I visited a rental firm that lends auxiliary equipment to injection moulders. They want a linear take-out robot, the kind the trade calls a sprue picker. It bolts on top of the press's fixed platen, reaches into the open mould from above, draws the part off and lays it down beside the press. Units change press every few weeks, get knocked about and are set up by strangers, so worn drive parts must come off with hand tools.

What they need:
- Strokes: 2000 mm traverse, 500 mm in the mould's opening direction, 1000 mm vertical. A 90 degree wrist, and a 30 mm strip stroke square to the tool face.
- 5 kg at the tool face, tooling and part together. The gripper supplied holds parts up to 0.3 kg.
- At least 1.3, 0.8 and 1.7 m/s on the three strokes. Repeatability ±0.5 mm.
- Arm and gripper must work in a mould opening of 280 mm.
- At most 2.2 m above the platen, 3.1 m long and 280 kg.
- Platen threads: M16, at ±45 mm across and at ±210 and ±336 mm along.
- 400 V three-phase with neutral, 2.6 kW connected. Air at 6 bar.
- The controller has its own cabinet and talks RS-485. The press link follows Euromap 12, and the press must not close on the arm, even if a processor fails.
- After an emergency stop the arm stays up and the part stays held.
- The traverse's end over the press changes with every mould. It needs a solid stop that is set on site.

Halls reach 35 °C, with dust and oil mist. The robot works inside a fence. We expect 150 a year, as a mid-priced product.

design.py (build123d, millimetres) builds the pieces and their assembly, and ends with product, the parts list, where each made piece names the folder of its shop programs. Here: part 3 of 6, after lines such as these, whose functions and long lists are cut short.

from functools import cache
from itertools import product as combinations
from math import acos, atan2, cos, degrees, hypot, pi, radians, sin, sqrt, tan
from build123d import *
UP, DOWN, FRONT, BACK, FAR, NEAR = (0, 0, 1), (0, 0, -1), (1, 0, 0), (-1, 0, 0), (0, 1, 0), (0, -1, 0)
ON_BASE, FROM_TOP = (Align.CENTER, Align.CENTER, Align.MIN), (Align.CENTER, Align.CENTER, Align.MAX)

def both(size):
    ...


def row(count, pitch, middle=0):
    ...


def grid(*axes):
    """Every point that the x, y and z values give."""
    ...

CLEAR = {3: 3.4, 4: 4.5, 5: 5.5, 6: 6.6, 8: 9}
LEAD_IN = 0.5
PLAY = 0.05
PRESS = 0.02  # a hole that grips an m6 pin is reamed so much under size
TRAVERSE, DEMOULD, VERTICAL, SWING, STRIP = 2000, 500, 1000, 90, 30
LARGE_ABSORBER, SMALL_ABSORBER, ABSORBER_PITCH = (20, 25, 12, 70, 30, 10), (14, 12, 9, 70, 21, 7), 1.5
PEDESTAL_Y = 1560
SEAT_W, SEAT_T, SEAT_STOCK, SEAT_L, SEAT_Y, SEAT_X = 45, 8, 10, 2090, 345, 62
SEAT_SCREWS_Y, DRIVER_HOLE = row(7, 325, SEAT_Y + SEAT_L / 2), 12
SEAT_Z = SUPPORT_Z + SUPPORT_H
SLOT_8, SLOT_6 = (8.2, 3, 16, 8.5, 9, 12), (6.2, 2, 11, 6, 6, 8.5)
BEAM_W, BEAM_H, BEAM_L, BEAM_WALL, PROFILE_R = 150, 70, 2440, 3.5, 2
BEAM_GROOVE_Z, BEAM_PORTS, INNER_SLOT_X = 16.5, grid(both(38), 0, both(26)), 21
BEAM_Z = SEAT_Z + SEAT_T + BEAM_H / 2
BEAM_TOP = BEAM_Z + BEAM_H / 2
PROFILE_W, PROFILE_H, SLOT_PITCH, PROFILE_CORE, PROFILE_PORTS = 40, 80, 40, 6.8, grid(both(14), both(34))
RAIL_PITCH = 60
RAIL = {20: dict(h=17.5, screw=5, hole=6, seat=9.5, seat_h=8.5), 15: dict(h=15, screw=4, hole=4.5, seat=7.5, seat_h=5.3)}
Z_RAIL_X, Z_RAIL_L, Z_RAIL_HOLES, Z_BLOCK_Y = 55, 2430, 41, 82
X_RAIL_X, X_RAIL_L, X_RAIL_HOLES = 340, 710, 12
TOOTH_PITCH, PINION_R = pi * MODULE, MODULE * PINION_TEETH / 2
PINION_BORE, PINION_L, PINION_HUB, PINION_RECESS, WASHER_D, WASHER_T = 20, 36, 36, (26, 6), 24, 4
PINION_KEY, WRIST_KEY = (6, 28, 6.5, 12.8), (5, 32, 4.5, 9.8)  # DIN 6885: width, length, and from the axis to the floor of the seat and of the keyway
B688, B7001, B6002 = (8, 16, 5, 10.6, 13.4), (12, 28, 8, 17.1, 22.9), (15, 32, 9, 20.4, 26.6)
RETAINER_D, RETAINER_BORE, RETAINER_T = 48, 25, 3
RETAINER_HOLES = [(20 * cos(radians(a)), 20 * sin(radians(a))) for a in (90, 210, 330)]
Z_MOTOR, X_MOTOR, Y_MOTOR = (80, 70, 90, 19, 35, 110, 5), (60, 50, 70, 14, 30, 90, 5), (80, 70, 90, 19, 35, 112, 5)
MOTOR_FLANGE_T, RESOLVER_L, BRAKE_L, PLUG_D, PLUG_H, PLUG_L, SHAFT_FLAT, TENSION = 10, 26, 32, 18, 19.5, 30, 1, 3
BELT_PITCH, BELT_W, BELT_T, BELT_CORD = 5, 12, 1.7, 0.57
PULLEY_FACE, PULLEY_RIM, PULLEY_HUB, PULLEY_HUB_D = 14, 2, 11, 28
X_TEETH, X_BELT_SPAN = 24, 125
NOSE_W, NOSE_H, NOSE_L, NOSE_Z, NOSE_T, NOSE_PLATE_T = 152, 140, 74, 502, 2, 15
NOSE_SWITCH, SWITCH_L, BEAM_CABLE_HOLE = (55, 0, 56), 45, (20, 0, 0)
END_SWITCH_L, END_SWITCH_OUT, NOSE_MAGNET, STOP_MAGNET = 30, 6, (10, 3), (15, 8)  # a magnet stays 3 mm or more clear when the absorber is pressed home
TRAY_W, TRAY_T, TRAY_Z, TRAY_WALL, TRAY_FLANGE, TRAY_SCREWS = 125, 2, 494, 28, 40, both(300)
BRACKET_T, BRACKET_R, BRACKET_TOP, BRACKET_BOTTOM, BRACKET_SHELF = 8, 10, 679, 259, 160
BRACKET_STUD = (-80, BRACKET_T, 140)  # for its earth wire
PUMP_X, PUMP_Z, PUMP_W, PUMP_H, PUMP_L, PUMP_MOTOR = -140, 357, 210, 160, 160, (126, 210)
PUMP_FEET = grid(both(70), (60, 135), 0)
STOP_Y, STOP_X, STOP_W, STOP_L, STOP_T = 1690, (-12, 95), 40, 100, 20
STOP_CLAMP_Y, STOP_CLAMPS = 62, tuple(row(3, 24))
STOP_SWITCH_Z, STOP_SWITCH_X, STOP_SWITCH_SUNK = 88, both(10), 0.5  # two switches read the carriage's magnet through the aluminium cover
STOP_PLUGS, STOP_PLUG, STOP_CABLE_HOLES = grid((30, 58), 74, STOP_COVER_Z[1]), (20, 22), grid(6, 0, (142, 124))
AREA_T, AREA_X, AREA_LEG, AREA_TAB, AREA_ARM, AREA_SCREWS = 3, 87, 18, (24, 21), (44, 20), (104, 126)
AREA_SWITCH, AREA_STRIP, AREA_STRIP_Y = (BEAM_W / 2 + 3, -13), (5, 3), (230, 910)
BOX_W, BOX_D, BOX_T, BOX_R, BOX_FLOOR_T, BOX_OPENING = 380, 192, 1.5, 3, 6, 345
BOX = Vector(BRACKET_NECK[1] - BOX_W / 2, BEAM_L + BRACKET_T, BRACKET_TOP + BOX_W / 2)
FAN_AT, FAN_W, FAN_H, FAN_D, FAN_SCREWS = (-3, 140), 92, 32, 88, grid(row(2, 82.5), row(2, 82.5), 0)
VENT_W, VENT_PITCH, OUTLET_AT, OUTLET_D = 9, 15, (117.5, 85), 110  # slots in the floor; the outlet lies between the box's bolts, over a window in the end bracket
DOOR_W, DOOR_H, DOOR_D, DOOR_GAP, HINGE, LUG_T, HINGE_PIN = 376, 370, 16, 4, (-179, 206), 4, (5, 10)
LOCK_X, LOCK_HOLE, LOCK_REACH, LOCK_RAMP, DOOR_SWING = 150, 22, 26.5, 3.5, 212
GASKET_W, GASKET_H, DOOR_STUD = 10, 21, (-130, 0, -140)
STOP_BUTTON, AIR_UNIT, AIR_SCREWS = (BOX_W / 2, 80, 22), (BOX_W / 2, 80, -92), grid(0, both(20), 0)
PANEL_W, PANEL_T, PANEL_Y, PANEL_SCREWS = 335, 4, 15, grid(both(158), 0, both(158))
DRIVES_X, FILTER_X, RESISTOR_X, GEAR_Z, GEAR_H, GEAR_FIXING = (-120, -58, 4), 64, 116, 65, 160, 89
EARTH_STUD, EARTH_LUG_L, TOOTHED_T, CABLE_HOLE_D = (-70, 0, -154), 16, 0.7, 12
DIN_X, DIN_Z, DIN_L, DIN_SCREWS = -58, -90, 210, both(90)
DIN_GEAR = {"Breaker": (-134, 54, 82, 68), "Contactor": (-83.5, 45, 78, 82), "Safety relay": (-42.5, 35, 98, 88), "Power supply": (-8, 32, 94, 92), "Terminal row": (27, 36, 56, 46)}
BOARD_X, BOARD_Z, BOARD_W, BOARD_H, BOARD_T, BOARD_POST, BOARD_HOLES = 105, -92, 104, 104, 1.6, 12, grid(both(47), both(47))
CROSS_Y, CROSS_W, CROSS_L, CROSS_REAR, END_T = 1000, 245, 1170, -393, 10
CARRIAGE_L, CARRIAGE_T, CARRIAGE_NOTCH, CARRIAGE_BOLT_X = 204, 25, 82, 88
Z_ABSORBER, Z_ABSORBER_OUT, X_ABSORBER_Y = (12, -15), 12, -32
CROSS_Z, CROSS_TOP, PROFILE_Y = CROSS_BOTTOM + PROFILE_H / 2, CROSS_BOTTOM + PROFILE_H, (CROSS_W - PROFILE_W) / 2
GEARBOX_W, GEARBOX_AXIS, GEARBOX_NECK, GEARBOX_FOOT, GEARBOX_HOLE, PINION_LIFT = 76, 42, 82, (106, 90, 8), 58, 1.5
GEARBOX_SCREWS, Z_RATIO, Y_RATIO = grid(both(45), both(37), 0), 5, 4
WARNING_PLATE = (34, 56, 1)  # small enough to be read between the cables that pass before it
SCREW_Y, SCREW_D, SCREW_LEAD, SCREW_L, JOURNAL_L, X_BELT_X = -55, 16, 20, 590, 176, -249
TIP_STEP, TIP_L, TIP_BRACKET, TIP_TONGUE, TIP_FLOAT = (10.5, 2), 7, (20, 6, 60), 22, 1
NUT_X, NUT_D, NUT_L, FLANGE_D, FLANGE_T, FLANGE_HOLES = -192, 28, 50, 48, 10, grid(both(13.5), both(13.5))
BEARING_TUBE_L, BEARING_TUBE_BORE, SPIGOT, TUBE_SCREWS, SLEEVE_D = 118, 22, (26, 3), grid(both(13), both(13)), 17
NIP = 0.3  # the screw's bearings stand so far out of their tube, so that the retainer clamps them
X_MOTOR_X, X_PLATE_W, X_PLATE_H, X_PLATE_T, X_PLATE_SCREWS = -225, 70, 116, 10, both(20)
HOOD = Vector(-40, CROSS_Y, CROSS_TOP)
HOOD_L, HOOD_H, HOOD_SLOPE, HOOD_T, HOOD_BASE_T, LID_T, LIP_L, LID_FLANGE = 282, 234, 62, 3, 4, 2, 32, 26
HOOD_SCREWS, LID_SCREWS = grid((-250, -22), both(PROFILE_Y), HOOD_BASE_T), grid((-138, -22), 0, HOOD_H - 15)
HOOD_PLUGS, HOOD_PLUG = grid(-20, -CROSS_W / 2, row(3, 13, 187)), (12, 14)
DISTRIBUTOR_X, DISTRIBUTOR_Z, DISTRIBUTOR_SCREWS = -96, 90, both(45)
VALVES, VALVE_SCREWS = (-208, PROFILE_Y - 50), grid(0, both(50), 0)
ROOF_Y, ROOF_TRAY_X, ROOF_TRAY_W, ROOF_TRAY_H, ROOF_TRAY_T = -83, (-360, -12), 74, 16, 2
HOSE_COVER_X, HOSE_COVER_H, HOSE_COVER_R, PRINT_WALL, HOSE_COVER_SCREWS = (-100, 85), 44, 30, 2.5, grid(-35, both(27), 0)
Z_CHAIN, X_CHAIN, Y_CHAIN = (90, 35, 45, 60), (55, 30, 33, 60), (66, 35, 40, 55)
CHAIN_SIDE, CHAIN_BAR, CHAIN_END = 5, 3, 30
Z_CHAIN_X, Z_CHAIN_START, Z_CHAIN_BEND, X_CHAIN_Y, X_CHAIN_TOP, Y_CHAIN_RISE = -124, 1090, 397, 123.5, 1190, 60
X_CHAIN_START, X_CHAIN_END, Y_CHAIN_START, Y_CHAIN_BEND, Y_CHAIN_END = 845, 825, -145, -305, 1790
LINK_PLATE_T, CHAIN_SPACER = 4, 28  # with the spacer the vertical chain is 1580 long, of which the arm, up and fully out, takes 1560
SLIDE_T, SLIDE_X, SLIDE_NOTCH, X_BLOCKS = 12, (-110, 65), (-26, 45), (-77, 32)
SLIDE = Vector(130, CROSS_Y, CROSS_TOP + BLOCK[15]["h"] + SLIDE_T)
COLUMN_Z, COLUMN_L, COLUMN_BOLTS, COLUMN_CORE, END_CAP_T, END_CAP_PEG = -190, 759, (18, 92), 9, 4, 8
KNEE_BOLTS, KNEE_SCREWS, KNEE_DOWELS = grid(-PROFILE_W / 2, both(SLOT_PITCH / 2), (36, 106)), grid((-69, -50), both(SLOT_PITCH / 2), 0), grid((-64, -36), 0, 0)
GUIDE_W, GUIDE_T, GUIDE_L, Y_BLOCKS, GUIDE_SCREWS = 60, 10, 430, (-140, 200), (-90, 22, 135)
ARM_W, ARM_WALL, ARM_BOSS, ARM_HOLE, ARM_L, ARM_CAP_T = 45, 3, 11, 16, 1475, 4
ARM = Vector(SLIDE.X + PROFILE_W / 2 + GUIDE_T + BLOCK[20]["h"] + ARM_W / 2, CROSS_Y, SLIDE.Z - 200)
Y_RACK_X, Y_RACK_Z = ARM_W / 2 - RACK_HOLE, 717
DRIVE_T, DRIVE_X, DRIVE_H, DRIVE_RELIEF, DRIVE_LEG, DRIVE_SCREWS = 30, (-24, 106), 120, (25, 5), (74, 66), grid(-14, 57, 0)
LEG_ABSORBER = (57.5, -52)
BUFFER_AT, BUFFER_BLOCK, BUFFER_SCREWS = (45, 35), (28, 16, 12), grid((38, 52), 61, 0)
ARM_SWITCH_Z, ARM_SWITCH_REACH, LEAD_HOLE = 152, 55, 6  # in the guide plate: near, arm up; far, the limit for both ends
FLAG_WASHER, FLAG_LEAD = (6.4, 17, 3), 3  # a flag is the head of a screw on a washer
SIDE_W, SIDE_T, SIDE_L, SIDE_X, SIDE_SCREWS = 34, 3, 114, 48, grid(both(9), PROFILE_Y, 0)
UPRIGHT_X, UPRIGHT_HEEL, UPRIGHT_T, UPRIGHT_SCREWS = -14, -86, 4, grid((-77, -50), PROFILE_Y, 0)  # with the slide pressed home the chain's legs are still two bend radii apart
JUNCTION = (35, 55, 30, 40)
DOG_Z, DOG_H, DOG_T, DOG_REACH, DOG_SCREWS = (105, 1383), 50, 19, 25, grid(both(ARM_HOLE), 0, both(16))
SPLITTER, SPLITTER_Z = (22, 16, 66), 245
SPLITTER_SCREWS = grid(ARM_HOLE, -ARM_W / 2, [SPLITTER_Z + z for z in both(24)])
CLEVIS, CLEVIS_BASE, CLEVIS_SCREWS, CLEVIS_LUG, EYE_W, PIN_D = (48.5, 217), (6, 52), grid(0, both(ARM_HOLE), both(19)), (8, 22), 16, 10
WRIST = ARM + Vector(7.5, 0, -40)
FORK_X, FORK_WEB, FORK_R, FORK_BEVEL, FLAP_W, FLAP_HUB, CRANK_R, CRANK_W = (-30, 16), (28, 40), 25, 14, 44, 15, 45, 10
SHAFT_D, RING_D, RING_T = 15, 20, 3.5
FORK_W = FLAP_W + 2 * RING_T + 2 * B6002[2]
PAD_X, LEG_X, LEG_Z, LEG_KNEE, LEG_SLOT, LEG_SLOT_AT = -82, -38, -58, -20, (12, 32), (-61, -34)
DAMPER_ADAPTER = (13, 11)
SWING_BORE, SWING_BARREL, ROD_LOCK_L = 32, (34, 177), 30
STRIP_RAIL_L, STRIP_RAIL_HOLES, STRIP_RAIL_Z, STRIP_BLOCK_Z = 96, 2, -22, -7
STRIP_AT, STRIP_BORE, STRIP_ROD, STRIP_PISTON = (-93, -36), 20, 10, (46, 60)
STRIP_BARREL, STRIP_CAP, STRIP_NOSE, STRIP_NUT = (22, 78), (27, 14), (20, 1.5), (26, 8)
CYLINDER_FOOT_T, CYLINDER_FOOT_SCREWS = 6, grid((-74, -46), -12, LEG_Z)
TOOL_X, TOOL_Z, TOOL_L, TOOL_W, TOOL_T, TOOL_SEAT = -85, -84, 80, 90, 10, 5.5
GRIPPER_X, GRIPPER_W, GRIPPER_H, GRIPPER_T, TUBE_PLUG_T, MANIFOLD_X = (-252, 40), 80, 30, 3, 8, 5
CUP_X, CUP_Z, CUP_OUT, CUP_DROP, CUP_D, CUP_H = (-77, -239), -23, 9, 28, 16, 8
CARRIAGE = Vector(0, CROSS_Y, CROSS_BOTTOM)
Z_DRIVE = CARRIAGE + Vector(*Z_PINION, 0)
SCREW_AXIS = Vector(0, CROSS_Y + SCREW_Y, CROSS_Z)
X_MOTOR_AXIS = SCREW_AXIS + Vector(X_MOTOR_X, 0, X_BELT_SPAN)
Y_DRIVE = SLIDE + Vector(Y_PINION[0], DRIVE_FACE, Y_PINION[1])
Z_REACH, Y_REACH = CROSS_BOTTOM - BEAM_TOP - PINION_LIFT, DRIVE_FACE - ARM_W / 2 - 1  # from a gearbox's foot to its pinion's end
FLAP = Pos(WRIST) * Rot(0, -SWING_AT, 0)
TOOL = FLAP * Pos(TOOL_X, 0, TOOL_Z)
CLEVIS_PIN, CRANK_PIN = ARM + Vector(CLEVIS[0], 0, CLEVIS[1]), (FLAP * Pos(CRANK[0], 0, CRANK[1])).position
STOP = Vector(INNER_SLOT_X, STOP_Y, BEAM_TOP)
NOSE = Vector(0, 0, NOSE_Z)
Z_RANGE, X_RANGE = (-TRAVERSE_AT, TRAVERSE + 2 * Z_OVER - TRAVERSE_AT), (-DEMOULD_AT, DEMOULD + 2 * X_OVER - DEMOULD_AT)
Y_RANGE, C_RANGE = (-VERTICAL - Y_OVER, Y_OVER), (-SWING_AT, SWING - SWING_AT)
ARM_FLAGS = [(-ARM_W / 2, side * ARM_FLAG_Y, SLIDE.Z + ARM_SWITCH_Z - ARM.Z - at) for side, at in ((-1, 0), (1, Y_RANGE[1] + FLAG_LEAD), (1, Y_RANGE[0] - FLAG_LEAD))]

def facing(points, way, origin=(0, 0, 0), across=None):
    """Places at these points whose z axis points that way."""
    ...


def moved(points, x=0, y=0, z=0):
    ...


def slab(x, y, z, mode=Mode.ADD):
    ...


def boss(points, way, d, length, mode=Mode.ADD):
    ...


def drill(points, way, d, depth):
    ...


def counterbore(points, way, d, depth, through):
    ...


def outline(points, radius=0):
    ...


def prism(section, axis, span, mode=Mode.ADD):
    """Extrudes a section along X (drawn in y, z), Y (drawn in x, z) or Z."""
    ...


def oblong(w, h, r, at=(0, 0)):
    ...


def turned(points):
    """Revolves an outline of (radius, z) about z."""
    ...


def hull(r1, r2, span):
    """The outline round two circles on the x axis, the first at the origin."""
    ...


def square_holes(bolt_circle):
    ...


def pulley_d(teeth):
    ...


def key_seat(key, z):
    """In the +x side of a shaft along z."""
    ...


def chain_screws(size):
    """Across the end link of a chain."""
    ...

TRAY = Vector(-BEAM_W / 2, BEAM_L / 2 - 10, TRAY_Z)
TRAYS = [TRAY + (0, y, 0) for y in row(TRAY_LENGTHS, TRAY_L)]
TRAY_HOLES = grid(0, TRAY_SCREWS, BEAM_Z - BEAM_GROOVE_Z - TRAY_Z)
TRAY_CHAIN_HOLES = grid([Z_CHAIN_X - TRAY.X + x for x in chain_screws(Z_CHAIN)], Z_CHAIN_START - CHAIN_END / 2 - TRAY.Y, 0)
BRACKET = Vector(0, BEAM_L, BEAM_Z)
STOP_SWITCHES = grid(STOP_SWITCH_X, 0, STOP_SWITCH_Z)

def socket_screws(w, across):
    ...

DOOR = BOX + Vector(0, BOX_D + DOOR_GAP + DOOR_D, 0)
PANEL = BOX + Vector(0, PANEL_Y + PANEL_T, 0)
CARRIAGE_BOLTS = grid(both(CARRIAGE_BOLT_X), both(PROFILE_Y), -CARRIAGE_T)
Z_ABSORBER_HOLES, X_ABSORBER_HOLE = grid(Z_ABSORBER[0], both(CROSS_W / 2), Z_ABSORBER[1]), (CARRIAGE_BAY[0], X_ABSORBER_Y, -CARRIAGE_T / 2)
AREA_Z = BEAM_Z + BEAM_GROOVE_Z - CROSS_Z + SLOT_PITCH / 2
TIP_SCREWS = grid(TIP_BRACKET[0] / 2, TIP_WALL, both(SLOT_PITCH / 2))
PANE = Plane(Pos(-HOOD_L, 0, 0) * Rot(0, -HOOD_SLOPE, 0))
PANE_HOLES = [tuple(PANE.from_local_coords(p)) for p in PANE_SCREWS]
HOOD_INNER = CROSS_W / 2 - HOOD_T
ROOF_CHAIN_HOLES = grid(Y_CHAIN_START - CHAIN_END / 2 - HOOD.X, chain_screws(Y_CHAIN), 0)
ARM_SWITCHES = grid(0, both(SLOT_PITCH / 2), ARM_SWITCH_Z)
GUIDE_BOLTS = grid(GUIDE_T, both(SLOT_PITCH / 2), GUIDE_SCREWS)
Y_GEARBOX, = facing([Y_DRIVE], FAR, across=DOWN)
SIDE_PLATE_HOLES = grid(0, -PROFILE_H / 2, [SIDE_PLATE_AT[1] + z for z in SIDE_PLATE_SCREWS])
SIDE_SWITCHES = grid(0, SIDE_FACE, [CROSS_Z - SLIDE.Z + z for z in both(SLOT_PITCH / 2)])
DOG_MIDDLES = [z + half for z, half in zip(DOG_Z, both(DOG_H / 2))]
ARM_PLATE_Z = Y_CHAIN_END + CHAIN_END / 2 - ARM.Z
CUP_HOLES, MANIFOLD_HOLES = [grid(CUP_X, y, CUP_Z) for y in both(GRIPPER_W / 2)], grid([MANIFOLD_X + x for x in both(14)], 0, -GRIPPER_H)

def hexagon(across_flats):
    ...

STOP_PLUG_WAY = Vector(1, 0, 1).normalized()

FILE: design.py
def make_stop_plug():
    """An M12 socket that is nutted into the cover at z = 0; its plug leans 45 degrees toward +x."""
    height, reach = STOP_PLUG
    with BuildPart() as socket:
        turned([(0, -10), (6, -10), (6, 0), (8, 0), (8, 3), (6, 3), (6, 6), (7, 6), (7, 15), (5.5, 15), (5.5, height + 6), (0, height + 6)])
        fillet(socket.edges().group_by(Axis.Z)[-1], 2)
        boss([(0, 0, height)], STOP_PLUG_WAY, 9, reach)
    return socket.part


def make_switch(length):
    """M8 x 1 barrel; it senses at z = 0."""
    with BuildPart() as switch:
        Cylinder(4, length, align=FROM_TOP)
    return switch.part


def make_damper():
    """M10 x 1 shock absorber with a side-load adapter, as the cam comes in at a slant."""
    with BuildPart() as damper:
        Cylinder(5, 55, align=ON_BASE)
        boss([(0, 0, 0)], UP, *DAMPER_ADAPTER)
        slab(both(5), both(0.6), (53, 55), Mode.SUBTRACT)
    return damper.part


def motor_shell(motor, span):
    with BuildSketch() as section:
        RegularPolygon(motor[0] / 2, 8, major_radius=False, rotation=22.5)
        fillet(section.vertices(), 8)
    prism(section.sketch, "Z", span)


def motor_plugs(motor):
    """Where the power and the resolver cable enter, and the way that they leave; the shaft is z and the plugs stand toward +x."""
    braked, x = motor is Y_MOTOR, motor[0] / 2 + PLUG_H
    way = Vector(UP if braked else FAR)
    roots = Vector(x, -10 * braked, PLUG_D - motor[5]), Vector(x, 10 * braked, -motor[5] - BRAKE_L * braked - RESOLVER_L / 2)
    return [(root, root + way * PLUG_L, way) for root in roots]


def angled_plug(motor, root, way):
    slab((motor[0] / 2 - 4, root.X + PLUG_D / 2), [root.Y + y for y in both(PLUG_D / 2)], [root.Z + z for z in both(PLUG_D / 2)])
    boss([root], way, PLUG_D - 2, PLUG_L)


def make_stator(motor):
    size, pilot, bolt_circle, shaft, _, length, screw = motor
    with BuildPart() as stator:
        prism(oblong(size, size, 6), "Z", (-MOTOR_FLANGE_T, 0))
        boss([(0, 0, 0)], UP, pilot - 0.02, 2.5)
        motor_shell(motor, (-length, -MOTOR_FLANGE_T))
        angled_plug(motor, *motor_plugs(motor)[0][::2])
        drill([(0, 0, -16)], DOWN, 0.55 * size + 1, length - 28)
        Hole(shaft / 2 + PLAY)
        drill([(x, y, 0) for x, y in square_holes(bolt_circle)], DOWN, CLEAR[screw], MOTOR_FLANGE_T)
    return stator.part


def make_rotor(motor):
    size, _, _, shaft, shaft_l, length, _ = motor
    with BuildPart() as rotor:
        boss([(0, 0, shaft_l)], DOWN, shaft, shaft_l + length + BRAKE_L * (motor is Y_MOTOR) + RESOLVER_L - 8)
        boss([(0, 0, -16 - PLAY)], DOWN, 0.55 * size, length - 28 - 2 * PLAY)
        slab((shaft / 2 - SHAFT_FLAT, shaft), both(shaft), (4, shaft_l), Mode.SUBTRACT)
    return rotor.part


def make_brake(motor):
    with BuildPart() as brake:
        motor_shell(motor, (-motor[5] - BRAKE_L, -motor[5]))
        drill([(0, 0, -motor[5])], DOWN, motor[3] + 0.6, BRAKE_L)
    return brake.part


def make_resolver(motor):
    top = -motor[5] - BRAKE_L * (motor is Y_MOTOR)
    with BuildPart() as resolver:
        motor_shell(motor, (top - RESOLVER_L, top))
        chamfer(resolver.edges().group_by(Axis.Z)[0], 2)
        angled_plug(motor, *motor_plugs(motor)[1][::2])
        drill([(0, 0, top)], DOWN, motor[3] + 1, RESOLVER_L - 6)
    return resolver.part


KEY_Z = PINION_RECESS[1] + NIP + 1 + PINION_KEY[1] / 2
GEARBOX_MOTOR_HOLES = [(-GEARBOX_NECK, y, GEARBOX_AXIS + z) for y, z in square_holes(Z_MOTOR[2])]


def make_gearbox_case(reach, slots):
    """Its foot lies on z = 0, with the output downward and the motor toward -x; slots at this angle set the pinion's mesh."""
    w, (l, b, t), axis = GEARBOX_W / 2, GEARBOX_FOOT, [(-GEARBOX_NECK, 0, GEARBOX_AXIS)]
    with BuildPart() as case:
        prism(oblong(l, b, 5), "Z", (0, t))
        prism(oblong(GEARBOX_W, GEARBOX_W - 14, 6), "Z", (t, GEARBOX_AXIS + w - 2))
        boss([(0, 7 - w, GEARBOX_AXIS)], NEAR, 54, 2)  # cover, with its filler plug
        drill([(0, 5 - w, GEARBOX_AXIS)], FAR, 6, 1.5)
        boss([(0, 0, 0)], DOWN, GEARBOX_HOLE - 6, reach - PINION_L - 1.5)
        boss(axis, FRONT, 56, GEARBOX_NECK - w)
        prism(oblong(Z_MOTOR[0], Z_MOTOR[0], 6, (0, GEARBOX_AXIS)), "X", (-GEARBOX_NECK, 12 - GEARBOX_NECK))
        drill(axis, FRONT, Z_MOTOR[1], 3)
        drill(axis, FRONT, 32 + 2 * PLAY, 42)
        drill(axis, FRONT, 16, GEARBOX_NECK - 10)
        drill([(0, 0, 20)], UP, 56, 32)
        drill([(0, 0, -reach)], UP, 26 + 2 * PLAY, reach + 66)
        drill(GEARBOX_MOTOR_HOLES, FRONT, Z_MOTOR[6], 12)
        for x, y, _ in GEARBOX_SCREWS:
            prism(Pos(x, y) * Rot(Z=slots) * oblong(CLEAR[6] + 3, CLEAR[6], 9), "Z", (0, t), Mode.SUBTRACT)
    return case.part


def make_gearbox_output(reach):
    """Its end is g6: the keyed pinion slides on, and the end washer clamps it against the shoulder."""
    end, shoulder, r = PINION_RECESS[1] + NIP - reach, PINION_L - reach, (PINION_BORE - 0.01) / 2
    with BuildPart() as output:
        turned([(0, end), (r - LEAD_IN, end), (r, end + LEAD_IN), (r, shoulder), (13, shoulder), (13, 20 + PLAY), (27, 20 + PLAY), (27, 34.8), (13, 34.8), (13, 65), (0, 65)])
        key_seat(PINION_KEY, KEY_Z - reach)
        drill([(0, 0, end)], UP, 6, 16)
    return output.part


def make_warning_plate():
    """Glued to the vertical gearbox's outer face, between its own screws and the motor's"""
    height, width, t = WARNING_PLATE
    with BuildPart() as plate:
        prism(oblong(height, width, 2), "Z", (0, t))
    return plate.part


def make_gearbox_input():
    """A clamp hub on the motor's shaft, and the bevel pinion."""
    with BuildPart() as hub:
        turned([(Z_MOTOR[3] / 2, 4), (16, 4), (16, 42 - PLAY), (7, 42 - PLAY), (7, GEARBOX_NECK - 13.2), (0, GEARBOX_NECK - 13.2), (0, 36), (Z_MOTOR[3] / 2, 36)])
    return hub.part


SCREW_FLAT_Z = -PULLEY_FACE - PULLEY_RIM - PULLEY_HUB / 2


def make_ball_screw():
    """Its shoulder lies at z = 0."""
    with BuildPart() as screw:
        Cylinder(SCREW_D / 2, SCREW_L, align=ON_BASE)
        boss([(0, 0, SCREW_L)], UP, *TIP_STEP)
        boss([(0, 0, SCREW_L + TIP_STEP[1])], UP, B688[0] + 0.005, TIP_L)  # k5
        chamfer(screw.edges().sort_by(Axis.Z)[-1], LEAD_IN)
        boss([(0, 0, 0)], DOWN, B7001[0], JOURNAL_L)
        slab((B7001[0] / 2 - SHAFT_FLAT, SCREW_D), both(SCREW_D), [SCREW_FLAT_Z + z for z in both(4)], Mode.SUBTRACT)
    return screw.part


def make_ball_nut():
    """Its flange bears on z = 0."""
    with BuildPart() as nut:
        Cylinder((NUT_D - PRESS) / 2, NUT_L - FLANGE_T, align=ON_BASE)
        Cylinder(FLANGE_D / 2, FLANGE_T, align=FROM_TOP)
        Hole(SCREW_D / 2 + PLAY)
        drill([(x, y, 0) for x, y in FLANGE_HOLES], DOWN, CLEAR[5], FLANGE_T)
    return nut.part


def make_belt():
    """Its teeth are left undrawn"""
    r = pulley_d(X_TEETH) / 2
    with BuildPart() as belt:
        prism(hull(r + BELT_T, r + BELT_T, X_BELT_SPAN), "Z", both(BELT_W / 2))
        prism(hull(r, r, X_BELT_SPAN), "Z", both(BELT_W / 2), Mode.SUBTRACT)
    return belt.part


Z_LOW, Z_HIGH, ROOF_Z = TRAY_Z + Z_CHAIN[1] / 2, CROSS_TOP + HOOD_BASE_T + Z_CHAIN[1] / 2, CROSS_TOP + HOOD_H + ROOF_TRAY_T + Y_CHAIN[1] / 2
Z_CHAIN_END = CROSS_Y - CROSS_W / 2 - 4
Z_CHAIN_LINE = [(Z_CHAIN_START, Z_LOW), (Z_CHAIN_BEND - Z_CHAIN[3], Z_LOW), (Z_CHAIN_BEND - Z_CHAIN[3], Z_LOW + 2 * Z_CHAIN[3]), (Z_CHAIN_END - 50, Z_HIGH), (Z_CHAIN_END, Z_HIGH)]
X_LEGS = HOOD.X + LINK_PLATE_T + X_CHAIN[1] / 2, SLIDE.X + UPRIGHT_X + X_CHAIN[1] / 2
X_CHAIN_LINE = [(X_LEGS[0], X_CHAIN_START), (X_LEGS[0], X_CHAIN_TOP), (X_LEGS[1], X_CHAIN_TOP), (X_LEGS[1], X_CHAIN_END)]
Y_LEGS = Y_CHAIN_BEND - Y_CHAIN[3] * tan(radians(90 - Y_CHAIN_RISE / 2)), ARM.X + ARM_W / 2 + CHAIN_SPACER + LINK_PLATE_T + Y_CHAIN[1] / 2
Y_CHAIN_LINE = [(Y_CHAIN_START, ROOF_Z), (Y_LEGS[0], ROOF_Z), (Y_LEGS[1], ROOF_Z + (Y_LEGS[1] - Y_LEGS[0]) * tan(radians(Y_CHAIN_RISE))), (Y_LEGS[1], Y_CHAIN_END)]


def make_chain(size, corners):
    """An energy chain from its fixed end at the origin: two side bands, and two bars across each link."""
    width, height, pitch, radius = size
    with BuildLine() as middle:
        FilletPolyline(*[(u - corners[0][0], v - corners[0][1]) for u, v in corners], radius=radius)
    path = middle.wire()
    at = lambda s: Pos(path.position_at(s / path.length)) * Rot(Z=degrees(atan2(path.tangent_at(s / path.length).Y, path.tangent_at(s / path.length).X)))
    count = round((path.length - 2 * CHAIN_END) / pitch)
    step, edge = (path.length - 2 * CHAIN_END) / count, (height - CHAIN_BAR) / 2
    pins = [at(CHAIN_END + k * step) for k in range(count + 1)]
    with BuildSketch() as band:
        trace(path, height)
        with Locations(*pins):
            Circle(3, mode=Mode.SUBTRACT)
        with Locations(*[pin * Pos(0, y) for pin in pins[1:-1] for y in both(height / 2)]):
            RegularPolygon(3.5, 4, mode=Mode.SUBTRACT)
    ends = at(CHAIN_END / 2) * Pos(0, edge), at(path.length - CHAIN_END / 2) * Pos(0, -edge)
    with BuildSketch() as bars:
        with Locations(*[at(CHAIN_END + (k + 0.5) * step) * Pos(0, y) for k in range(count) for y in both(edge - 1)]):
            Rectangle(0.42 * pitch, CHAIN_BAR)
        with Locations(*ends):
            Rectangle(CHAIN_END - 6, CHAIN_BAR)
    with BuildPart() as chain:
        prism(bars.sketch, "Z", both(width / 2 - CHAIN_SIDE))
        for side in both(1):
            prism(band.sketch, "Z", (side * (width / 2 - CHAIN_SIDE), side * width / 2))
        with Locations(*[end * Pos(0, 0, z) * Rot(X=90) for end in ends for z in chain_screws(size)]):
            Cylinder(CLEAR[4] / 2, CHAIN_BAR, mode=Mode.SUBTRACT)
    return chain.part


SWING_REEDS, STRIP_REEDS = (50, 112), (52, 26)
SWING_PORTS = [(0, -23, 26), (0, 23, 130), (0, -31, SWING_BARREL[1] - ROD_LOCK_L / 2)]  # elbows of the two chambers and of the rod lock


def make_swing_barrel():
    """From its eye at the origin along z. Its nose is a rod lock, which a spring shuts at each end of the swing and when the air fails."""
    (d, length), neck = SWING_BARREL, SWING_BARREL[1] - ROD_LOCK_L
    with BuildPart() as barrel:
        prism(Rot(Z=90) * hull(11, 11, 18), "Y", both(EYE_W / 2))
        turned([(0, 16), (d / 2, 16), (d / 2, neck - 2), (11, neck - 2), (11, neck), (d / 2, neck), (d / 2, length), (0, length)])
        for _, y, z in SWING_PORTS:
            boss([(0, 0, z)], (0, y, 0), 10, abs(y) + 5)
        drill([(0, 0, 34)], UP, SWING_BORE, 88)
        drill([(0, 0, 122)], UP, 12 + PLAY, length)
        drill([(0, -EYE_W, 0)], FAR, PIN_D + PLAY, 2 * EYE_W)
    return barrel.part


def make_swing_rod():
    """From the pin in its fork at the origin back to the piston."""
    with BuildPart() as rod:
        slab(both(10), both(10), (-44, 11))
        boss([(0, 0, -44)], DOWN, 12, 125)
        boss([(0, 0, -169)], DOWN, SWING_BORE - PLAY, 20)
        slab(both(10), both(CRANK_W / 2 + 0.1), (-28, 11), Mode.SUBTRACT)
        drill([(0, -10, 0)], FAR, PIN_D + PLAY, 20)
    return rod.part


def make_reed_switch():
    with BuildPart() as reed:
        Box(4, 5, 22, align=(Align.MIN, Align.CENTER, Align.CENTER))
    return reed.part


STRIP_PORTS = [(14, 0, STRIP_BARREL[1] + 6), (19, 0, 20)]  # mouths of the rear and the front elbow


def make_strip_barrel():
    """From the shoulder of its threaded nose at the origin along z."""
    (d, length), (cap_d, cap_l), nose, nose_l = STRIP_BARREL, STRIP_CAP, STRIP_NOSE[0] / 2, CYLINDER_FOOT_T + STRIP_NUT[1]
    (rear_x, _, rear_z), (front_x, _, front_z) = STRIP_PORTS
    with BuildPart() as barrel:
        turned([(0, -nose_l), (nose, -nose_l), (nose, 0), (cap_d / 2, 0), (cap_d / 2, cap_l), (d / 2, cap_l), (d / 2, length - cap_l), (cap_d / 2, length - cap_l),
                (cap_d / 2, length - 1), (cap_d / 2 - 1, length), (5, length), (5, rear_z + 5), (0, rear_z + 5)])
        boss([(0, 0, rear_z)], FRONT, 8, rear_x)
        boss([(0, 0, cap_l / 2)], FRONT, 10, front_x + 5)
        boss([(front_x, 0, cap_l / 2)], UP, 8, front_z - cap_l / 2)
        drill([(0, 0, STRIP_PISTON[0] - STRIP)], UP, STRIP_BORE, STRIP_PISTON[1] - STRIP_PISTON[0] + STRIP)
        drill([(0, 0, -nose_l)], UP, STRIP_ROD + PLAY, nose_l + STRIP_PISTON[0])
    return barrel.part


STRIP_ROD_END = TOOL_Z + TOOL_T - LEG_Z


def make_strip_rod():
    """Drawn in, with its tapped end on the tool plate."""
    with BuildPart() as rod:
        boss([(0, 0, STRIP_ROD_END)], UP, STRIP_ROD, STRIP_PISTON[0] - STRIP_ROD_END)
        boss([(0, 0, STRIP_PISTON[0])], UP, STRIP_BORE - PLAY, STRIP_PISTON[1] - STRIP_PISTON[0])
        drill([(0, 0, STRIP_ROD_END)], UP, 5, 12)
    return rod.part


CUP_STUD = 5


def make_cup_stem():
    """A swivel elbow whose M5 stud points along -y; its stem hangs down to the cup."""
    with BuildPart() as stem:
        turned([(0, 6), (4.5, 6), (5.5, 5), (5.5, -12), (3, -14), (3, -CUP_DROP), (0, -CUP_DROP)])
        boss([(0, 0, 0)], NEAR, 9, CUP_OUT)
        boss([(0, -CUP_OUT, 0)], NEAR, 5, CUP_STUD)
        drill([(0, 0, 0)], NEAR, 2.5, CUP_OUT + CUP_STUD)
        drill([(0, 0, -CUP_DROP)], UP, 3, CUP_DROP + 2)
    return stem.part


def make_cup():
    """Pushed on to its stem's end at z = 0."""
    with BuildPart() as cup:
        turned([(3, 4), (4.5, 4), (4.5, -3), (CUP_D / 2, -CUP_H), (CUP_D / 2 - 1, -CUP_H), (1.5, -4), (1.5, 0), (3, 0)])
    return cup.part


def make_unit(size, holes, way, d, depth):
    """A small bought box that stands on z = 0."""
    with BuildPart() as unit:
        prism(oblong(*size[:2], 3), "Z", (0, size[2]))
        drill(holes, way, d, depth)
    return unit.part


DISTRIBUTOR, DISTRIBUTOR_HOLES = (104, 30, 22), grid(DISTRIBUTOR_SCREWS, 0, 0)
JUNCTION_HOLES, MANIFOLD, MANIFOLD_FEET = grid(0, both(20), 0), (40, 24, 18), grid(both(14), 0, 0)
VALVE_ROW, VALVE_BASE, VALVE_H = row(4, 20), 25, 58


def make_splitter():
    w, t, h = SPLITTER
    with BuildPart() as splitter:
        slab((ARM_W / 2 - w, ARM_W / 2), (-t, 0), both(h / 2))
        counterbore(moved(SPLITTER_SCREWS, 0, ARM_W / 2 - t, -SPLITTER_Z), FAR, 4, t - 11, t)
    return splitter.part


def make_valve_island():
    """Valves for swing, strip, vacuum and rod lock on one plate."""
    with BuildPart() as island:
        slab(both(34), both(56), (0, VALVE_BASE))
        for y in VALVE_ROW:
            slab((-30, 34), (y - 9, y + 9), (VALVE_BASE, VALVE_H - 10))
            slab((-16, 2), (y - 8, y + 8), (VALVE_H - 10, VALVE_H + 10))
        boss(grid(26, VALVE_ROW, VALVE_H - 10), UP, 14, 10)
        drill(VALVE_SCREWS, UP, CLEAR[4], VALVE_BASE)
    return island.part

PUMP_FOOT, PUMP_FRONT = 10, 20 + PUMP_L
PUMP_PORT, PUMP_GLAND = (0, PUMP_FRONT - 32, PUMP_FOOT + PUMP_H + 28), (-60, 42, PUMP_FOOT + PUMP_H + 34)


def make_pump():
    """Its origin lies on the shelf, in the plane of the beam's end."""
    mid, top = PUMP_FOOT + PUMP_H / 2, PUMP_FOOT + PUMP_H
    with BuildPart() as pump:
        prism(oblong(PUMP_W - 10, PUMP_H - 6, 22, (0, mid)), "Y", (20, PUMP_FRONT - 45))
        prism(oblong(PUMP_W, PUMP_H, 25, (0, mid)), "Y", (PUMP_FRONT - 45, PUMP_FRONT))
        fillet(pump.edges().group_by(Axis.Y)[-1], 8)
        for z in row(5, 24, mid):
            slab(both(PUMP_W / 2), (PUMP_FRONT - 2, PUMP_FRONT), (z - 1.5, z + 1.5), Mode.SUBTRACT)
        drill(grid(0, PUMP_FRONT, (mid - 62, mid + 62)), NEAR, 14, 5)
        for x in row(11, 14):
            slab((x - 3.5, x + 3.5), (66, PUMP_FRONT - 45), (top - 16, top), Mode.SUBTRACT)
        with BuildSketch() as fins:
            Circle(PUMP_MOTOR[0] / 2)
            with PolarLocations(PUMP_MOTOR[0] / 2, 24):
                Rectangle(18, 8, mode=Mode.SUBTRACT)
        prism(Pos(0, mid) * fins.sketch, "Y", (80 - PUMP_MOTOR[1], 20))
        boss([(0, 80 - PUMP_MOTOR[1], mid)], NEAR, PUMP_MOTOR[0], 60)
        slab((-80, -20), (22, 62), (top - 12, PUMP_GLAND[2]))
        boss([PUMP_PORT], DOWN, 22, 34)
        boss(PUMP_FEET, UP, 24, PUMP_FOOT + 8)
        drill(PUMP_FEET, UP, 6, 12)
    return pump.part


AIR_OUTLET, DUMP_COIL = (58, 0, -22), (11, 18, -50)


def make_air_unit():
    """Filter and regulator with lockable shut-off, dump valve and gauge; G1/4 inlet; its back lies on x = 0."""
    with BuildPart() as unit:
        prism(oblong(68, 56, 4, (34, 0)), "Z", both(22))
        boss([(34, 0, -22)], DOWN, 36, 85)
        fillet(unit.edges().group_by(Axis.Z)[0], 10)
        prism(oblong(16, 16, 2, DUMP_COIL[:2]), "Z", (DUMP_COIL[2], -22))
        boss([(68, 0, 0)], FRONT, 16, 14)
        boss([(82, 0, 0)], FRONT, 42, 24)
        drill([(34, 28, 0)], NEAR, 11.8, 12)
        drill(AIR_SCREWS, FRONT, 5, 12)
    return unit.part


def make_air_knob():
    with BuildPart() as knob:
        boss([(34, 0, 22)], UP, 44, 58)
        fillet(knob.edges().sort_by(Axis.Z)[-1], 5)
    return knob.part


def make_button_collar():
    with BuildPart() as collar:
        turned([(0, -48), (10, -48), (10, -14), (11, -14), (11, 0), (28, 0), (28, 40), (24, 46), (0, 46)])
    return collar.part


def make_button_head():
    with BuildPart() as head:
        turned([(0, 46), (10, 46), (10, 56), (17, 56), (17, 64), (12, 69), (0, 70)])
    return head.part


GLAND_H = 25


def make_cable_bush():
    r = CABLE_HOLE_D / 2
    with BuildPart() as bush:
        turned([(2, 1.5), (r + 1.5, 1.5), (r + 1.5, 0), (r, 0), (r, -BRACKET_T), (r + 0.6, -BRACKET_T), (r - 0.5, -BRACKET_T - 2), (2, -BRACKET_T - 2)])
    return bush.part


COLUMN_WEB = PROFILE_W - 2 * SLOT_8[-1]


def make_lead_sleeve():
    """Lines a lead hole of the column; its collar lies on the slot's floor at z = 0"""
    r = LEAD_HOLE / 2
    with BuildPart() as sleeve:
        turned([(r - 1.4, 1.5), (r + 1, 1.5), (r + 1, 0), (r, 0), (r, -COLUMN_WEB), (r + 0.4, -COLUMN_WEB), (r - 0.4, -COLUMN_WEB - 1.5), (r - 1.4, -COLUMN_WEB - 1.5)])
    return sleeve.part


def make_earth_lug():
    with BuildPart() as lug:
        prism(oblong(EARTH_LUG_L + 4, 8, 3, (EARTH_LUG_L / 2 - 2, 0)), "Z", (0, TOOTHED_T))
        slab((EARTH_LUG_L - 8, EARTH_LUG_L), both(2.5), (0, 5))
        Hole(4.3 / 2)
    return lug.part


def make_gland():
    with BuildPart() as gland:
        turned([(0, -8), (8, -8), (8, 1), (7.6, 1), (7.6, 5.5), (10.6, 5.5), (10.6, 19), (7.6, GLAND_H), (0, GLAND_H)])
        prism(hexagon(19), "Z", (0, 3.5))
        Hole(5)
    return gland.part


def make_fan():
    """Hangs under the box's floor and blows upward. Its blades and its filter mat are left undrawn"""
    with BuildPart() as fan:
        prism(oblong(FAN_W, FAN_W, 4), "Z", (-FAN_H, 0))
        Hole(FAN_D / 2)
        boss([(0, 0, -FAN_H)], UP, 28, FAN_H - 2)
        with Locations((0, 0, -FAN_H)):
            with PolarLocations(0, 2, 45, 180):
                Box(FAN_W, 3, 3, align=ON_BASE)
        drill(FAN_SCREWS, DOWN, CLEAR[4], FAN_H)
    return fan.part


def make_outlet_mat():
    with BuildPart() as mat:
        Cylinder(OUTLET_D / 2 + 6, 5, align=ON_BASE)
    return mat.part


def make_socket(w, l, across):
    with BuildPart() as socket:
        prism(oblong(w, l, 4), "Z", (-4, 0))
        prism(oblong(w - 20, l - 4, 4), "Z", (-28, -4))
        prism(oblong(w - 26, l - 16, 2), "Z", (0, 14))
        prism(oblong(w - 28, l - 12, 3), "Z", (-28, -14), Mode.SUBTRACT)
        drill(socket_screws(w, across), DOWN, CLEAR[4], 4)
    return socket.part


def make_lock_body():
    """Its origin lies on the door's outer face, with z outward."""
    with BuildPart() as body:
        prism(oblong(28, 46, 4), "Z", (0, 9))
        boss([(0, 0, 0)], DOWN, LOCK_HOLE, 16)
        Hole(6 + PLAY)
        drill([(0, 0, 9)], DOWN, 18, 7)
    return body.part


LOCK_CAM_Z = -DOOR_D - DOOR_GAP - BOX_T - LOCK_RAMP


def make_lock_insert():
    with BuildPart() as insert:
        turned([(0, LOCK_CAM_Z), (7.5, LOCK_CAM_Z), (7.5, -16 - PLAY), (6, -16 - PLAY), (6, 2 + PLAY), (8, 2 + PLAY), (8, 4), (0, 4)])
        slab(both(4), both(4), (LOCK_CAM_Z - 2.8, LOCK_CAM_Z))
        slab(both(6), both(1.5), (4, 8))
        drill([(0, 0, LOCK_CAM_Z - 3)], UP, 5, 12)
    return insert.part


def make_lock_cam():
    """The cone on its tip runs up behind the frame's edge and draws the door in."""
    with BuildPart() as cam:
        prism(hull(9, 10, LOCK_REACH), "Z", (LOCK_CAM_Z - 3, LOCK_CAM_Z))
        with Locations((LOCK_REACH, 0, LOCK_CAM_Z)):
            Cone(9.5, 2, LOCK_RAMP, align=ON_BASE)
        slab(both(4.05), both(4.05), (LOCK_CAM_Z - 3, LOCK_CAM_Z), Mode.SUBTRACT)
    return cam.part


def make_door_gasket():
    """As the shut door squeezes it, from 21 to 18.5 mm."""
    with BuildPart() as gasket:
        span = (-DOOR_D - DOOR_GAP, -BOX_T)
        prism(oblong(DOOR_H - 6, DOOR_H - 6, 20), "Y", span)
        prism(oblong(DOOR_H - 6 - 2 * GASKET_W, DOOR_H - 6 - 2 * GASKET_W, 20 - GASKET_W), "Y", span, Mode.SUBTRACT)
    return gasket.part


AMPLIFIER, FILTER, RESISTOR = (55, 130), (45, 70), (40, 26)


def make_panel_unit(w, depth, fins=0):
    """A case on a back plate with two screw tabs."""
    with BuildPart() as unit:
        slab(both(w / 2), (0, 3), both(GEAR_FIXING + 7))
        slab(both(w / 2), (3, depth), both(GEAR_H / 2))
        for y in row(fins, 7, 24):
            slab((w / 2 - 14, w / 2), (y - 2, y + 2), both(GEAR_H / 2), Mode.SUBTRACT)
        for z in row(3, 48) * bool(fins):
            slab(both(8), (depth, depth + 8), (z - 16, z + 16))
        drill(grid(0, 0, both(GEAR_FIXING)), FAR, CLEAR[4], 3)
    return unit.part


def make_din_rail():
    """EN 60715, 35 x 7.5"""
    with BuildPart() as rail:
        half = [(0, 13.5), (6.5, 13.5), (6.5, 17.5), (7.5, 17.5), (7.5, 12.5), (1, 12.5)]
        prism(outline(half + [(y, -z) for y, z in half[::-1]]), "X", both(DIN_L / 2))
        drill(grid(DIN_SCREWS, 0, 0), FAR, CLEAR[4], 1)
    return rail.part


def make_din_unit(name):
    _, w, h, depth = DIN_GEAR[name]
    with BuildPart() as unit:
        slab(both(w / 2), (3, 0.7 * depth), both(h / 2))
        slab(both(w / 2), (3, depth), both(22))
        slab(both(w), (0, 7.5), both(15.5), Mode.SUBTRACT)
        slab(both(w), (6.5, 7.5), both(17.5), Mode.SUBTRACT)
    return unit.part


# ---------------------------------------------------------------- where the copies stand

CAP, BUTTON, SUNK, GRUB = "ISO4762", "ISO7380", "ISO10642", "ISO4026"
ON_PEDESTAL, BEAM = Vector(0, PEDESTAL_Y, 0), Vector(0, 0, BEAM_Z)
Z_RAILS = facing(grid(both(Z_RAIL_X), BEAM_L / 2, BEAM_TOP), UP, across=FAR)
Z_RACK, = facing(grid(-INNER_SLOT_X, BEAM_L / 2, BEAM_TOP), UP, across=NEAR)
X_RAILS = facing(grid(X_RAIL_X, row(2, 2 * PROFILE_Y, CROSS_Y), CROSS_TOP), UP, across=FRONT)
Y_RAIL, = facing([(-ARM_W / 2, 0, ARM_L / 2)], BACK, ARM, UP)
Y_RACK, = facing([(Y_RACK_X, ARM_W / 2, Y_RACK_Z)], FAR, ARM, DOWN)
Z_TURN, Y_TURN = (BEAM_L / 2 - Z_DRIVE.Y) / PINION_R, (ARM.Z + Y_RACK_Z - Y_DRIVE.Z) / PINION_R  # each pinion has a tooth in a gap
Z_OUTPUT, = facing([Z_DRIVE], UP, across=(-cos(Z_TURN), sin(Z_TURN), 0))
Y_OUTPUT, = facing([Y_DRIVE], FAR, across=(cos(Y_TURN), 0, sin(Y_TURN)))
GEARBOXES, PINIONS = [Pos(Z_DRIVE), Y_GEARBOX], [Z_OUTPUT * Pos(Z=-Z_REACH), Y_OUTPUT * Pos(Z=-Y_REACH)]
WRIST_SHAFT = FLAP * Rot(X=-90) * Rot(Z=180)
END_WASHERS = [at * Pos(Z=PINION_RECESS[1]) * Rot(X=180) for at in PINIONS] + [WRIST_SHAFT * Pos(Z=-FORK_W / 2) * Rot(X=180)]
Z_MOTOR_PLACE, Y_MOTOR_PLACE = [at * facing([(-GEARBOX_NECK, 0, GEARBOX_AXIS)], FRONT, across=UP)[0] for at in GEARBOXES]
X_MOTOR_PLACE, = facing([X_MOTOR_AXIS], BACK, across=UP)
X_MOTOR_BOLTS = [X_MOTOR_PLACE * Pos(x, y, X_PLATE_T) for x, y in square_holes(X_MOTOR[2])]
along_screw = lambda x: facing([(x, 0, 0)], FRONT, SCREW_AXIS, UP)[0]
BEARING_TUBE, BALL_SCREW, SCREW_PULLEY, BALL_NUT = [along_screw(x) for x in (CROSS_REAR, X_BELT_X + PULLEY_FACE / 2, X_BELT_X - PULLEY_FACE / 2, NUT_X)]
DEMOULD_PULLEY = X_MOTOR_PLACE * Pos(Z=X_MOTOR_X - X_BELT_X - PULLEY_FACE / 2)
SCREW_BEARINGS, TIP_BEARING = [BEARING_TUBE * Pos(Z=BEARING_TUBE_L - k * B7001[2]) for k in (2, 1)], BALL_SCREW * Pos(Z=SCREW_L + TIP_STEP[1])
TIP_BRACKET_AT = TIP_BEARING.position - (TIP_FLOAT, 0, 0)
BEARINGS = facing(grid(0, (-FORK_W / 2, FORK_W / 2 - B6002[2]), 0), FAR, WRIST)
RETAINERS = [BEARING_TUBE * Pos(Z=BEARING_TUBE_L), *facing([(0, -FORK_W / 2, 0)], NEAR, WRIST, BACK), *facing([(0, FORK_W / 2, 0)], FAR, WRIST, FRONT)]
SPACER_RINGS = facing(grid(0, (-FLAP_W / 2 - RING_T, FLAP_W / 2), 0), FAR, WRIST)
SWING_WAY = (CRANK_PIN - CLEVIS_PIN).normalized()
BARREL, ROD = facing([CLEVIS_PIN, CRANK_PIN], SWING_WAY, across=Vector(FAR).cross(SWING_WAY))
SWING_SWITCHES = [BARREL * Rot(Z=-35) * Pos(SWING_BARREL[0] / 2, 0, z) for z in SWING_REEDS]
STRIP_CYLINDER_AT = FLAP * Pos(*STRIP_AT, LEG_Z)
STRIP_RAIL, STRIP_BLOCK = [FLAP * at for at in facing(grid(PAD_X, 0, (STRIP_RAIL_Z, STRIP_BLOCK_Z)), BACK, across=UP)]
STRIP_SWITCHES = [STRIP_CYLINDER_AT * Rot(Z=180) * Pos(STRIP_BARREL[0] / 2, 0, z) for z in STRIP_REEDS]
CUP_STEMS = [TOOL * Pos(hole) * Rot(Z=turn) * Pos(Y=CUP_OUT) for holes, turn in zip(CUP_HOLES, (180, 0)) for hole in holes]
MANIFOLD_AT = TOOL * Pos(MANIFOLD_X, 0, GRIPPER_T - GRIPPER_H)
DOGS = [Pos(ARM + (0, ARM_W / 2, z)) * Rot(X=180) for z in DOG_MIDDLES]
COLUMN_TOP = SLIDE + (0, 0, COLUMN_Z + COLUMN_L)
BUFFER_BLOCKS = [SLIDE + (*BUFFER_AT, z) for z in (DRIVE_H, -SLIDE_T - BUFFER_BLOCK[1])]
FRONT_PLATE = Vector(CROSS_REAR + CROSS_L, CROSS_Y, CROSS_Z)
LARGE_ABSORBER_NUTS = [facing([hole], way, CARRIAGE, FRONT)[0] for hole, way in zip(Z_ABSORBER_HOLES, (NEAR, FAR))]
SMALL_ABSORBER_NUTS = [*facing([X_ABSORBER_HOLE], FRONT, CARRIAGE, UP), *facing([(DRIVE_X[1], *LEG_ABSORBER)], FRONT, SLIDE, UP),
                       *facing([BUFFER_BLOCKS[1]], DOWN, across=FRONT), *facing([(0, 0, BUFFER_BLOCK[1])], UP, BUFFER_BLOCKS[0], FRONT)]
PLUNGER_TIPS = (SLIDE.X - PROFILE_W / 2 + X_RANGE[0], FRONT_PLATE.X - X_RANGE[1], ARM.Z + DOG_Z[0] + Y_RANGE[1], ARM.Z + DOG_Z[1] + Y_RANGE[0])  # their x, x, z and z
LARGE_ABSORBERS = [at * Pos(Z=Z_ABSORBER_OUT) for at in LARGE_ABSORBER_NUTS]
SMALL_ABSORBERS = [at * Pos(Z=abs(tip - tuple(at.position)[axis]) - SMALL_ABSORBER[1]) for at, tip, axis in zip(SMALL_ABSORBER_NUTS, PLUNGER_TIPS, (0, 0, 2, 2))]
AREA_BRACKET = Vector(0, CROSS_Y + CROSS_W / 2, CROSS_Z - SLOT_PITCH / 2)
END_SWITCHES = [*facing(moved([NOSE_SWITCH], y=END_SWITCH_OUT), FAR, NOSE), *facing([(*AREA_SWITCH, AREA_Z)], BACK, AREA_BRACKET),
                *facing(moved(STOP_SWITCHES, y=STOP_SWITCH_SUNK), NEAR, STOP)]
MAGNETS = [facing([(at.X, CROSS_Y + side * CROSS_W / 2, at.Z)], (0, side, 0))[0] for at, side in zip((NOSE + NOSE_SWITCH, STOP + (0, 0, STOP_SWITCH_Z)), both(1))]
STOP_PLUG_PLACES = facing(STOP_PLUGS, UP, STOP, FAR)
SWITCHES = facing(moved(SIDE_SWITCHES, SIDE_X, -3), NEAR, SLIDE) + facing(moved(ARM_SWITCHES, ARM_SWITCH_REACH), FRONT, SLIDE)  # each is set 1 to 1.5 mm off its flags
SWITCH_NUTS = [*facing(moved([NOSE_SWITCH], y=-NOSE_PLATE_T), NEAR, NOSE, FRONT), *facing(moved(STOP_SWITCHES, y=STOP_T), FAR, STOP, UP),
               *facing(moved(SIDE_SWITCHES, SIDE_X, SIDE_T), FAR, SLIDE), *facing(moved(ARM_SWITCHES, PROFILE_W / 2 + GUIDE_T), FRONT, SLIDE, FAR),
               *facing([(AREA_X, AREA_SWITCH[1], AREA_Z)], BACK, AREA_BRACKET, UP), *facing([(AREA_X + AREA_T, AREA_SWITCH[1], AREA_Z)], FRONT, AREA_BRACKET, UP)]
FLAGS = facing([(SLIDE.X + SIDE_X + end + lead, CROSS_Y + CROSS_W / 2, CROSS_Z + z) for end, lead, z in zip(X_RANGE, both(FLAG_LEAD), both(SLOT_PITCH / 2))], FAR, across=FRONT)
ARM_FLAG_PLACES = facing(ARM_FLAGS, BACK, ARM)
HOOD_PLUG_PLACES = facing(HOOD_PLUGS, NEAR, HOOD, FRONT)  # spare sensor leads of the near distributor are parked here
DAMPER_BLOCK_AT = WRIST + (0, FORK_W / 2, 0)
DISTRIBUTORS = [facing([(DISTRIBUTOR_X, side * HOOD_INNER, DISTRIBUTOR_Z)], (0, -side, 0), HOOD, FRONT)[0] for side in both(1)]
VALVE_ISLAND, ROOF = HOOD + (*VALVES, HOOD_BASE_T), HOOD + (0, ROOF_Y, HOOD_H)
HOOD_PLATE, ARM_PLATE = Vector(HOOD.X, CROSS_Y + X_CHAIN_Y, X_CHAIN_START + CHAIN_END / 2), ARM + (ARM_W / 2 + CHAIN_SPACER, ROOF_Y, ARM_PLATE_Z)
LINK_NUTS = [*facing(moved(TRAY_CHAIN_HOLES, z=CHAIN_BAR), UP, TRAY), *facing(grid(LINK_PLATE_T + CHAIN_BAR, chain_screws(X_CHAIN), 0), FRONT, HOOD_PLATE),
             *facing(moved(ROOF_CHAIN_HOLES, z=ROOF_TRAY_T + CHAIN_BAR), UP, ROOF)]
LID_NUTS = [*[at for side in both(1) for at in facing(moved(LID_SCREWS, y=side * (HOOD_INNER - LID_T)), (0, -side, 0), HOOD)], *facing(moved(HOSE_COVER_SCREWS, z=-LID_T), DOWN, ROOF),
            *facing(PANE_HOLES[2:], -PANE.z_dir, HOOD - PANE.z_dir * LID_T)]
PUMP = Vector(PUMP_X, BEAM_L, BRACKET_BOTTOM + BRACKET_T)
BOX_FLOOR, LOCK = BOX + (0, 0, -BOX_W / 2), facing([(LOCK_X, 0, 0)], FAR, DOOR, FRONT)[0]
STOP_BUTTON_AT, = facing([STOP_BUTTON], FRONT, BOX)
BOARD, = facing([(BOARD_X, BOARD_POST - PANEL_T, BOARD_Z)], FAR, PANEL, FRONT)
JUNCTION_BOX, = facing([(UPRIGHT_X, X_CHAIN_Y, JUNCTION[3])], FRONT, SLIDE, FAR)
HINGES = [BOX + (*HINGE, z) for z in both(BOX_W / 2)]
FAN = BOX_FLOOR + FAN_AT
EARTH_LUGS = facing([EARTH_STUD], FAR, PANEL, FRONT) + facing([BRACKET_STUD], FAR, BRACKET, BACK) + facing(moved([DOOR_STUD], y=-BOX_T), NEAR, DOOR, BACK)

SEAT_NUTS = facing(grid(both(SEAT_X), SEAT_SCREWS_Y, SEAT_Z + SEAT_T), DOWN, across=FAR)
STOP_NUT, = facing([(0, STOP_CLAMP_Y, 0)], UP, STOP, FAR)
CROSS_NUTS = facing(moved(CARRIAGE_BOLTS, z=CARRIAGE_T), DOWN, CARRIAGE, FRONT)
TRAY_NUTS = [at for tray in TRAYS for at in facing(TRAY_HOLES, BACK, tray, FAR)]
HOOD_NUTS = facing(moved(HOOD_SCREWS, z=-HOOD_BASE_T), UP, HOOD, FRONT)
COLUMN_NUTS = [*facing(grid(0, -PROFILE_H / 2, COLUMN_BOLTS) + SIDE_PLATE_HOLES, NEAR, SLIDE, UP),
               *facing(grid(0, PROFILE_H / 2, COLUMN_BOLTS), FAR, SLIDE, UP), *facing(moved(GUIDE_BOLTS, PROFILE_W / 2 - GUIDE_T), FRONT, SLIDE, UP)]
KNEE_NUTS, TIP_NUTS, AREA_NUTS = facing(KNEE_BOLTS, BACK, SLIDE, UP), facing(TIP_SCREWS, FAR, TIP_BRACKET_AT, FRONT), facing(grid(AREA_SCREWS, 0, 0), FAR, AREA_BRACKET, FRONT)
SLOT_NUTS = {"Slot nut M8": dict(seat=SEAT_NUTS, cross=CROSS_NUTS, knee=KNEE_NUTS),
             "Slot nut M6": dict(hood=HOOD_NUTS, flags=FLAGS, tip=TIP_NUTS, area=AREA_NUTS, column=COLUMN_NUTS), "Slot nut M5": dict(tray=TRAY_NUTS)}


def on(places, points, way=UP):
    """Screws at these points of each placed piece."""
    return [place * at for place in places for at in facing(points, way)]


def under(places):
    """In the slot below each of these."""
    return [place * Pos(Z=-SLOT_8[1]) for place in places]


def on_hinges(inset, length):
    """From the box's bottom and top inward."""
    return [Pos(HINGES[0] + (0, 0, inset)), Pos(HINGES[1] - (0, 0, inset + length))]


def on_din_rail(name):
    return Pos(PANEL + (DIN_GEAR[name][0], 0, DIN_Z))


def on_rails(rails, size, count):
    return on(rails, grid(row(count, RAIL_PITCH), 0, RAIL[size]["h"] - RAIL[size]["seat_h"]))


def on_hub(place, shaft):
    """A set screw on the shaft's flat."""
    return on([place], [(shaft / 2 - SHAFT_FLAT + 8, 0, -PULLEY_RIM - PULLEY_HUB / 2)], FRONT)


def on_retainers(retainers):
    return on(retainers, [(x, y, RETAINER_T) for x, y in RETAINER_HOLES])


def on_flange(motor, place):
    return on([place], [(x, y, -MOTOR_FLANGE_T) for x, y in square_holes(motor[2])], DOWN)
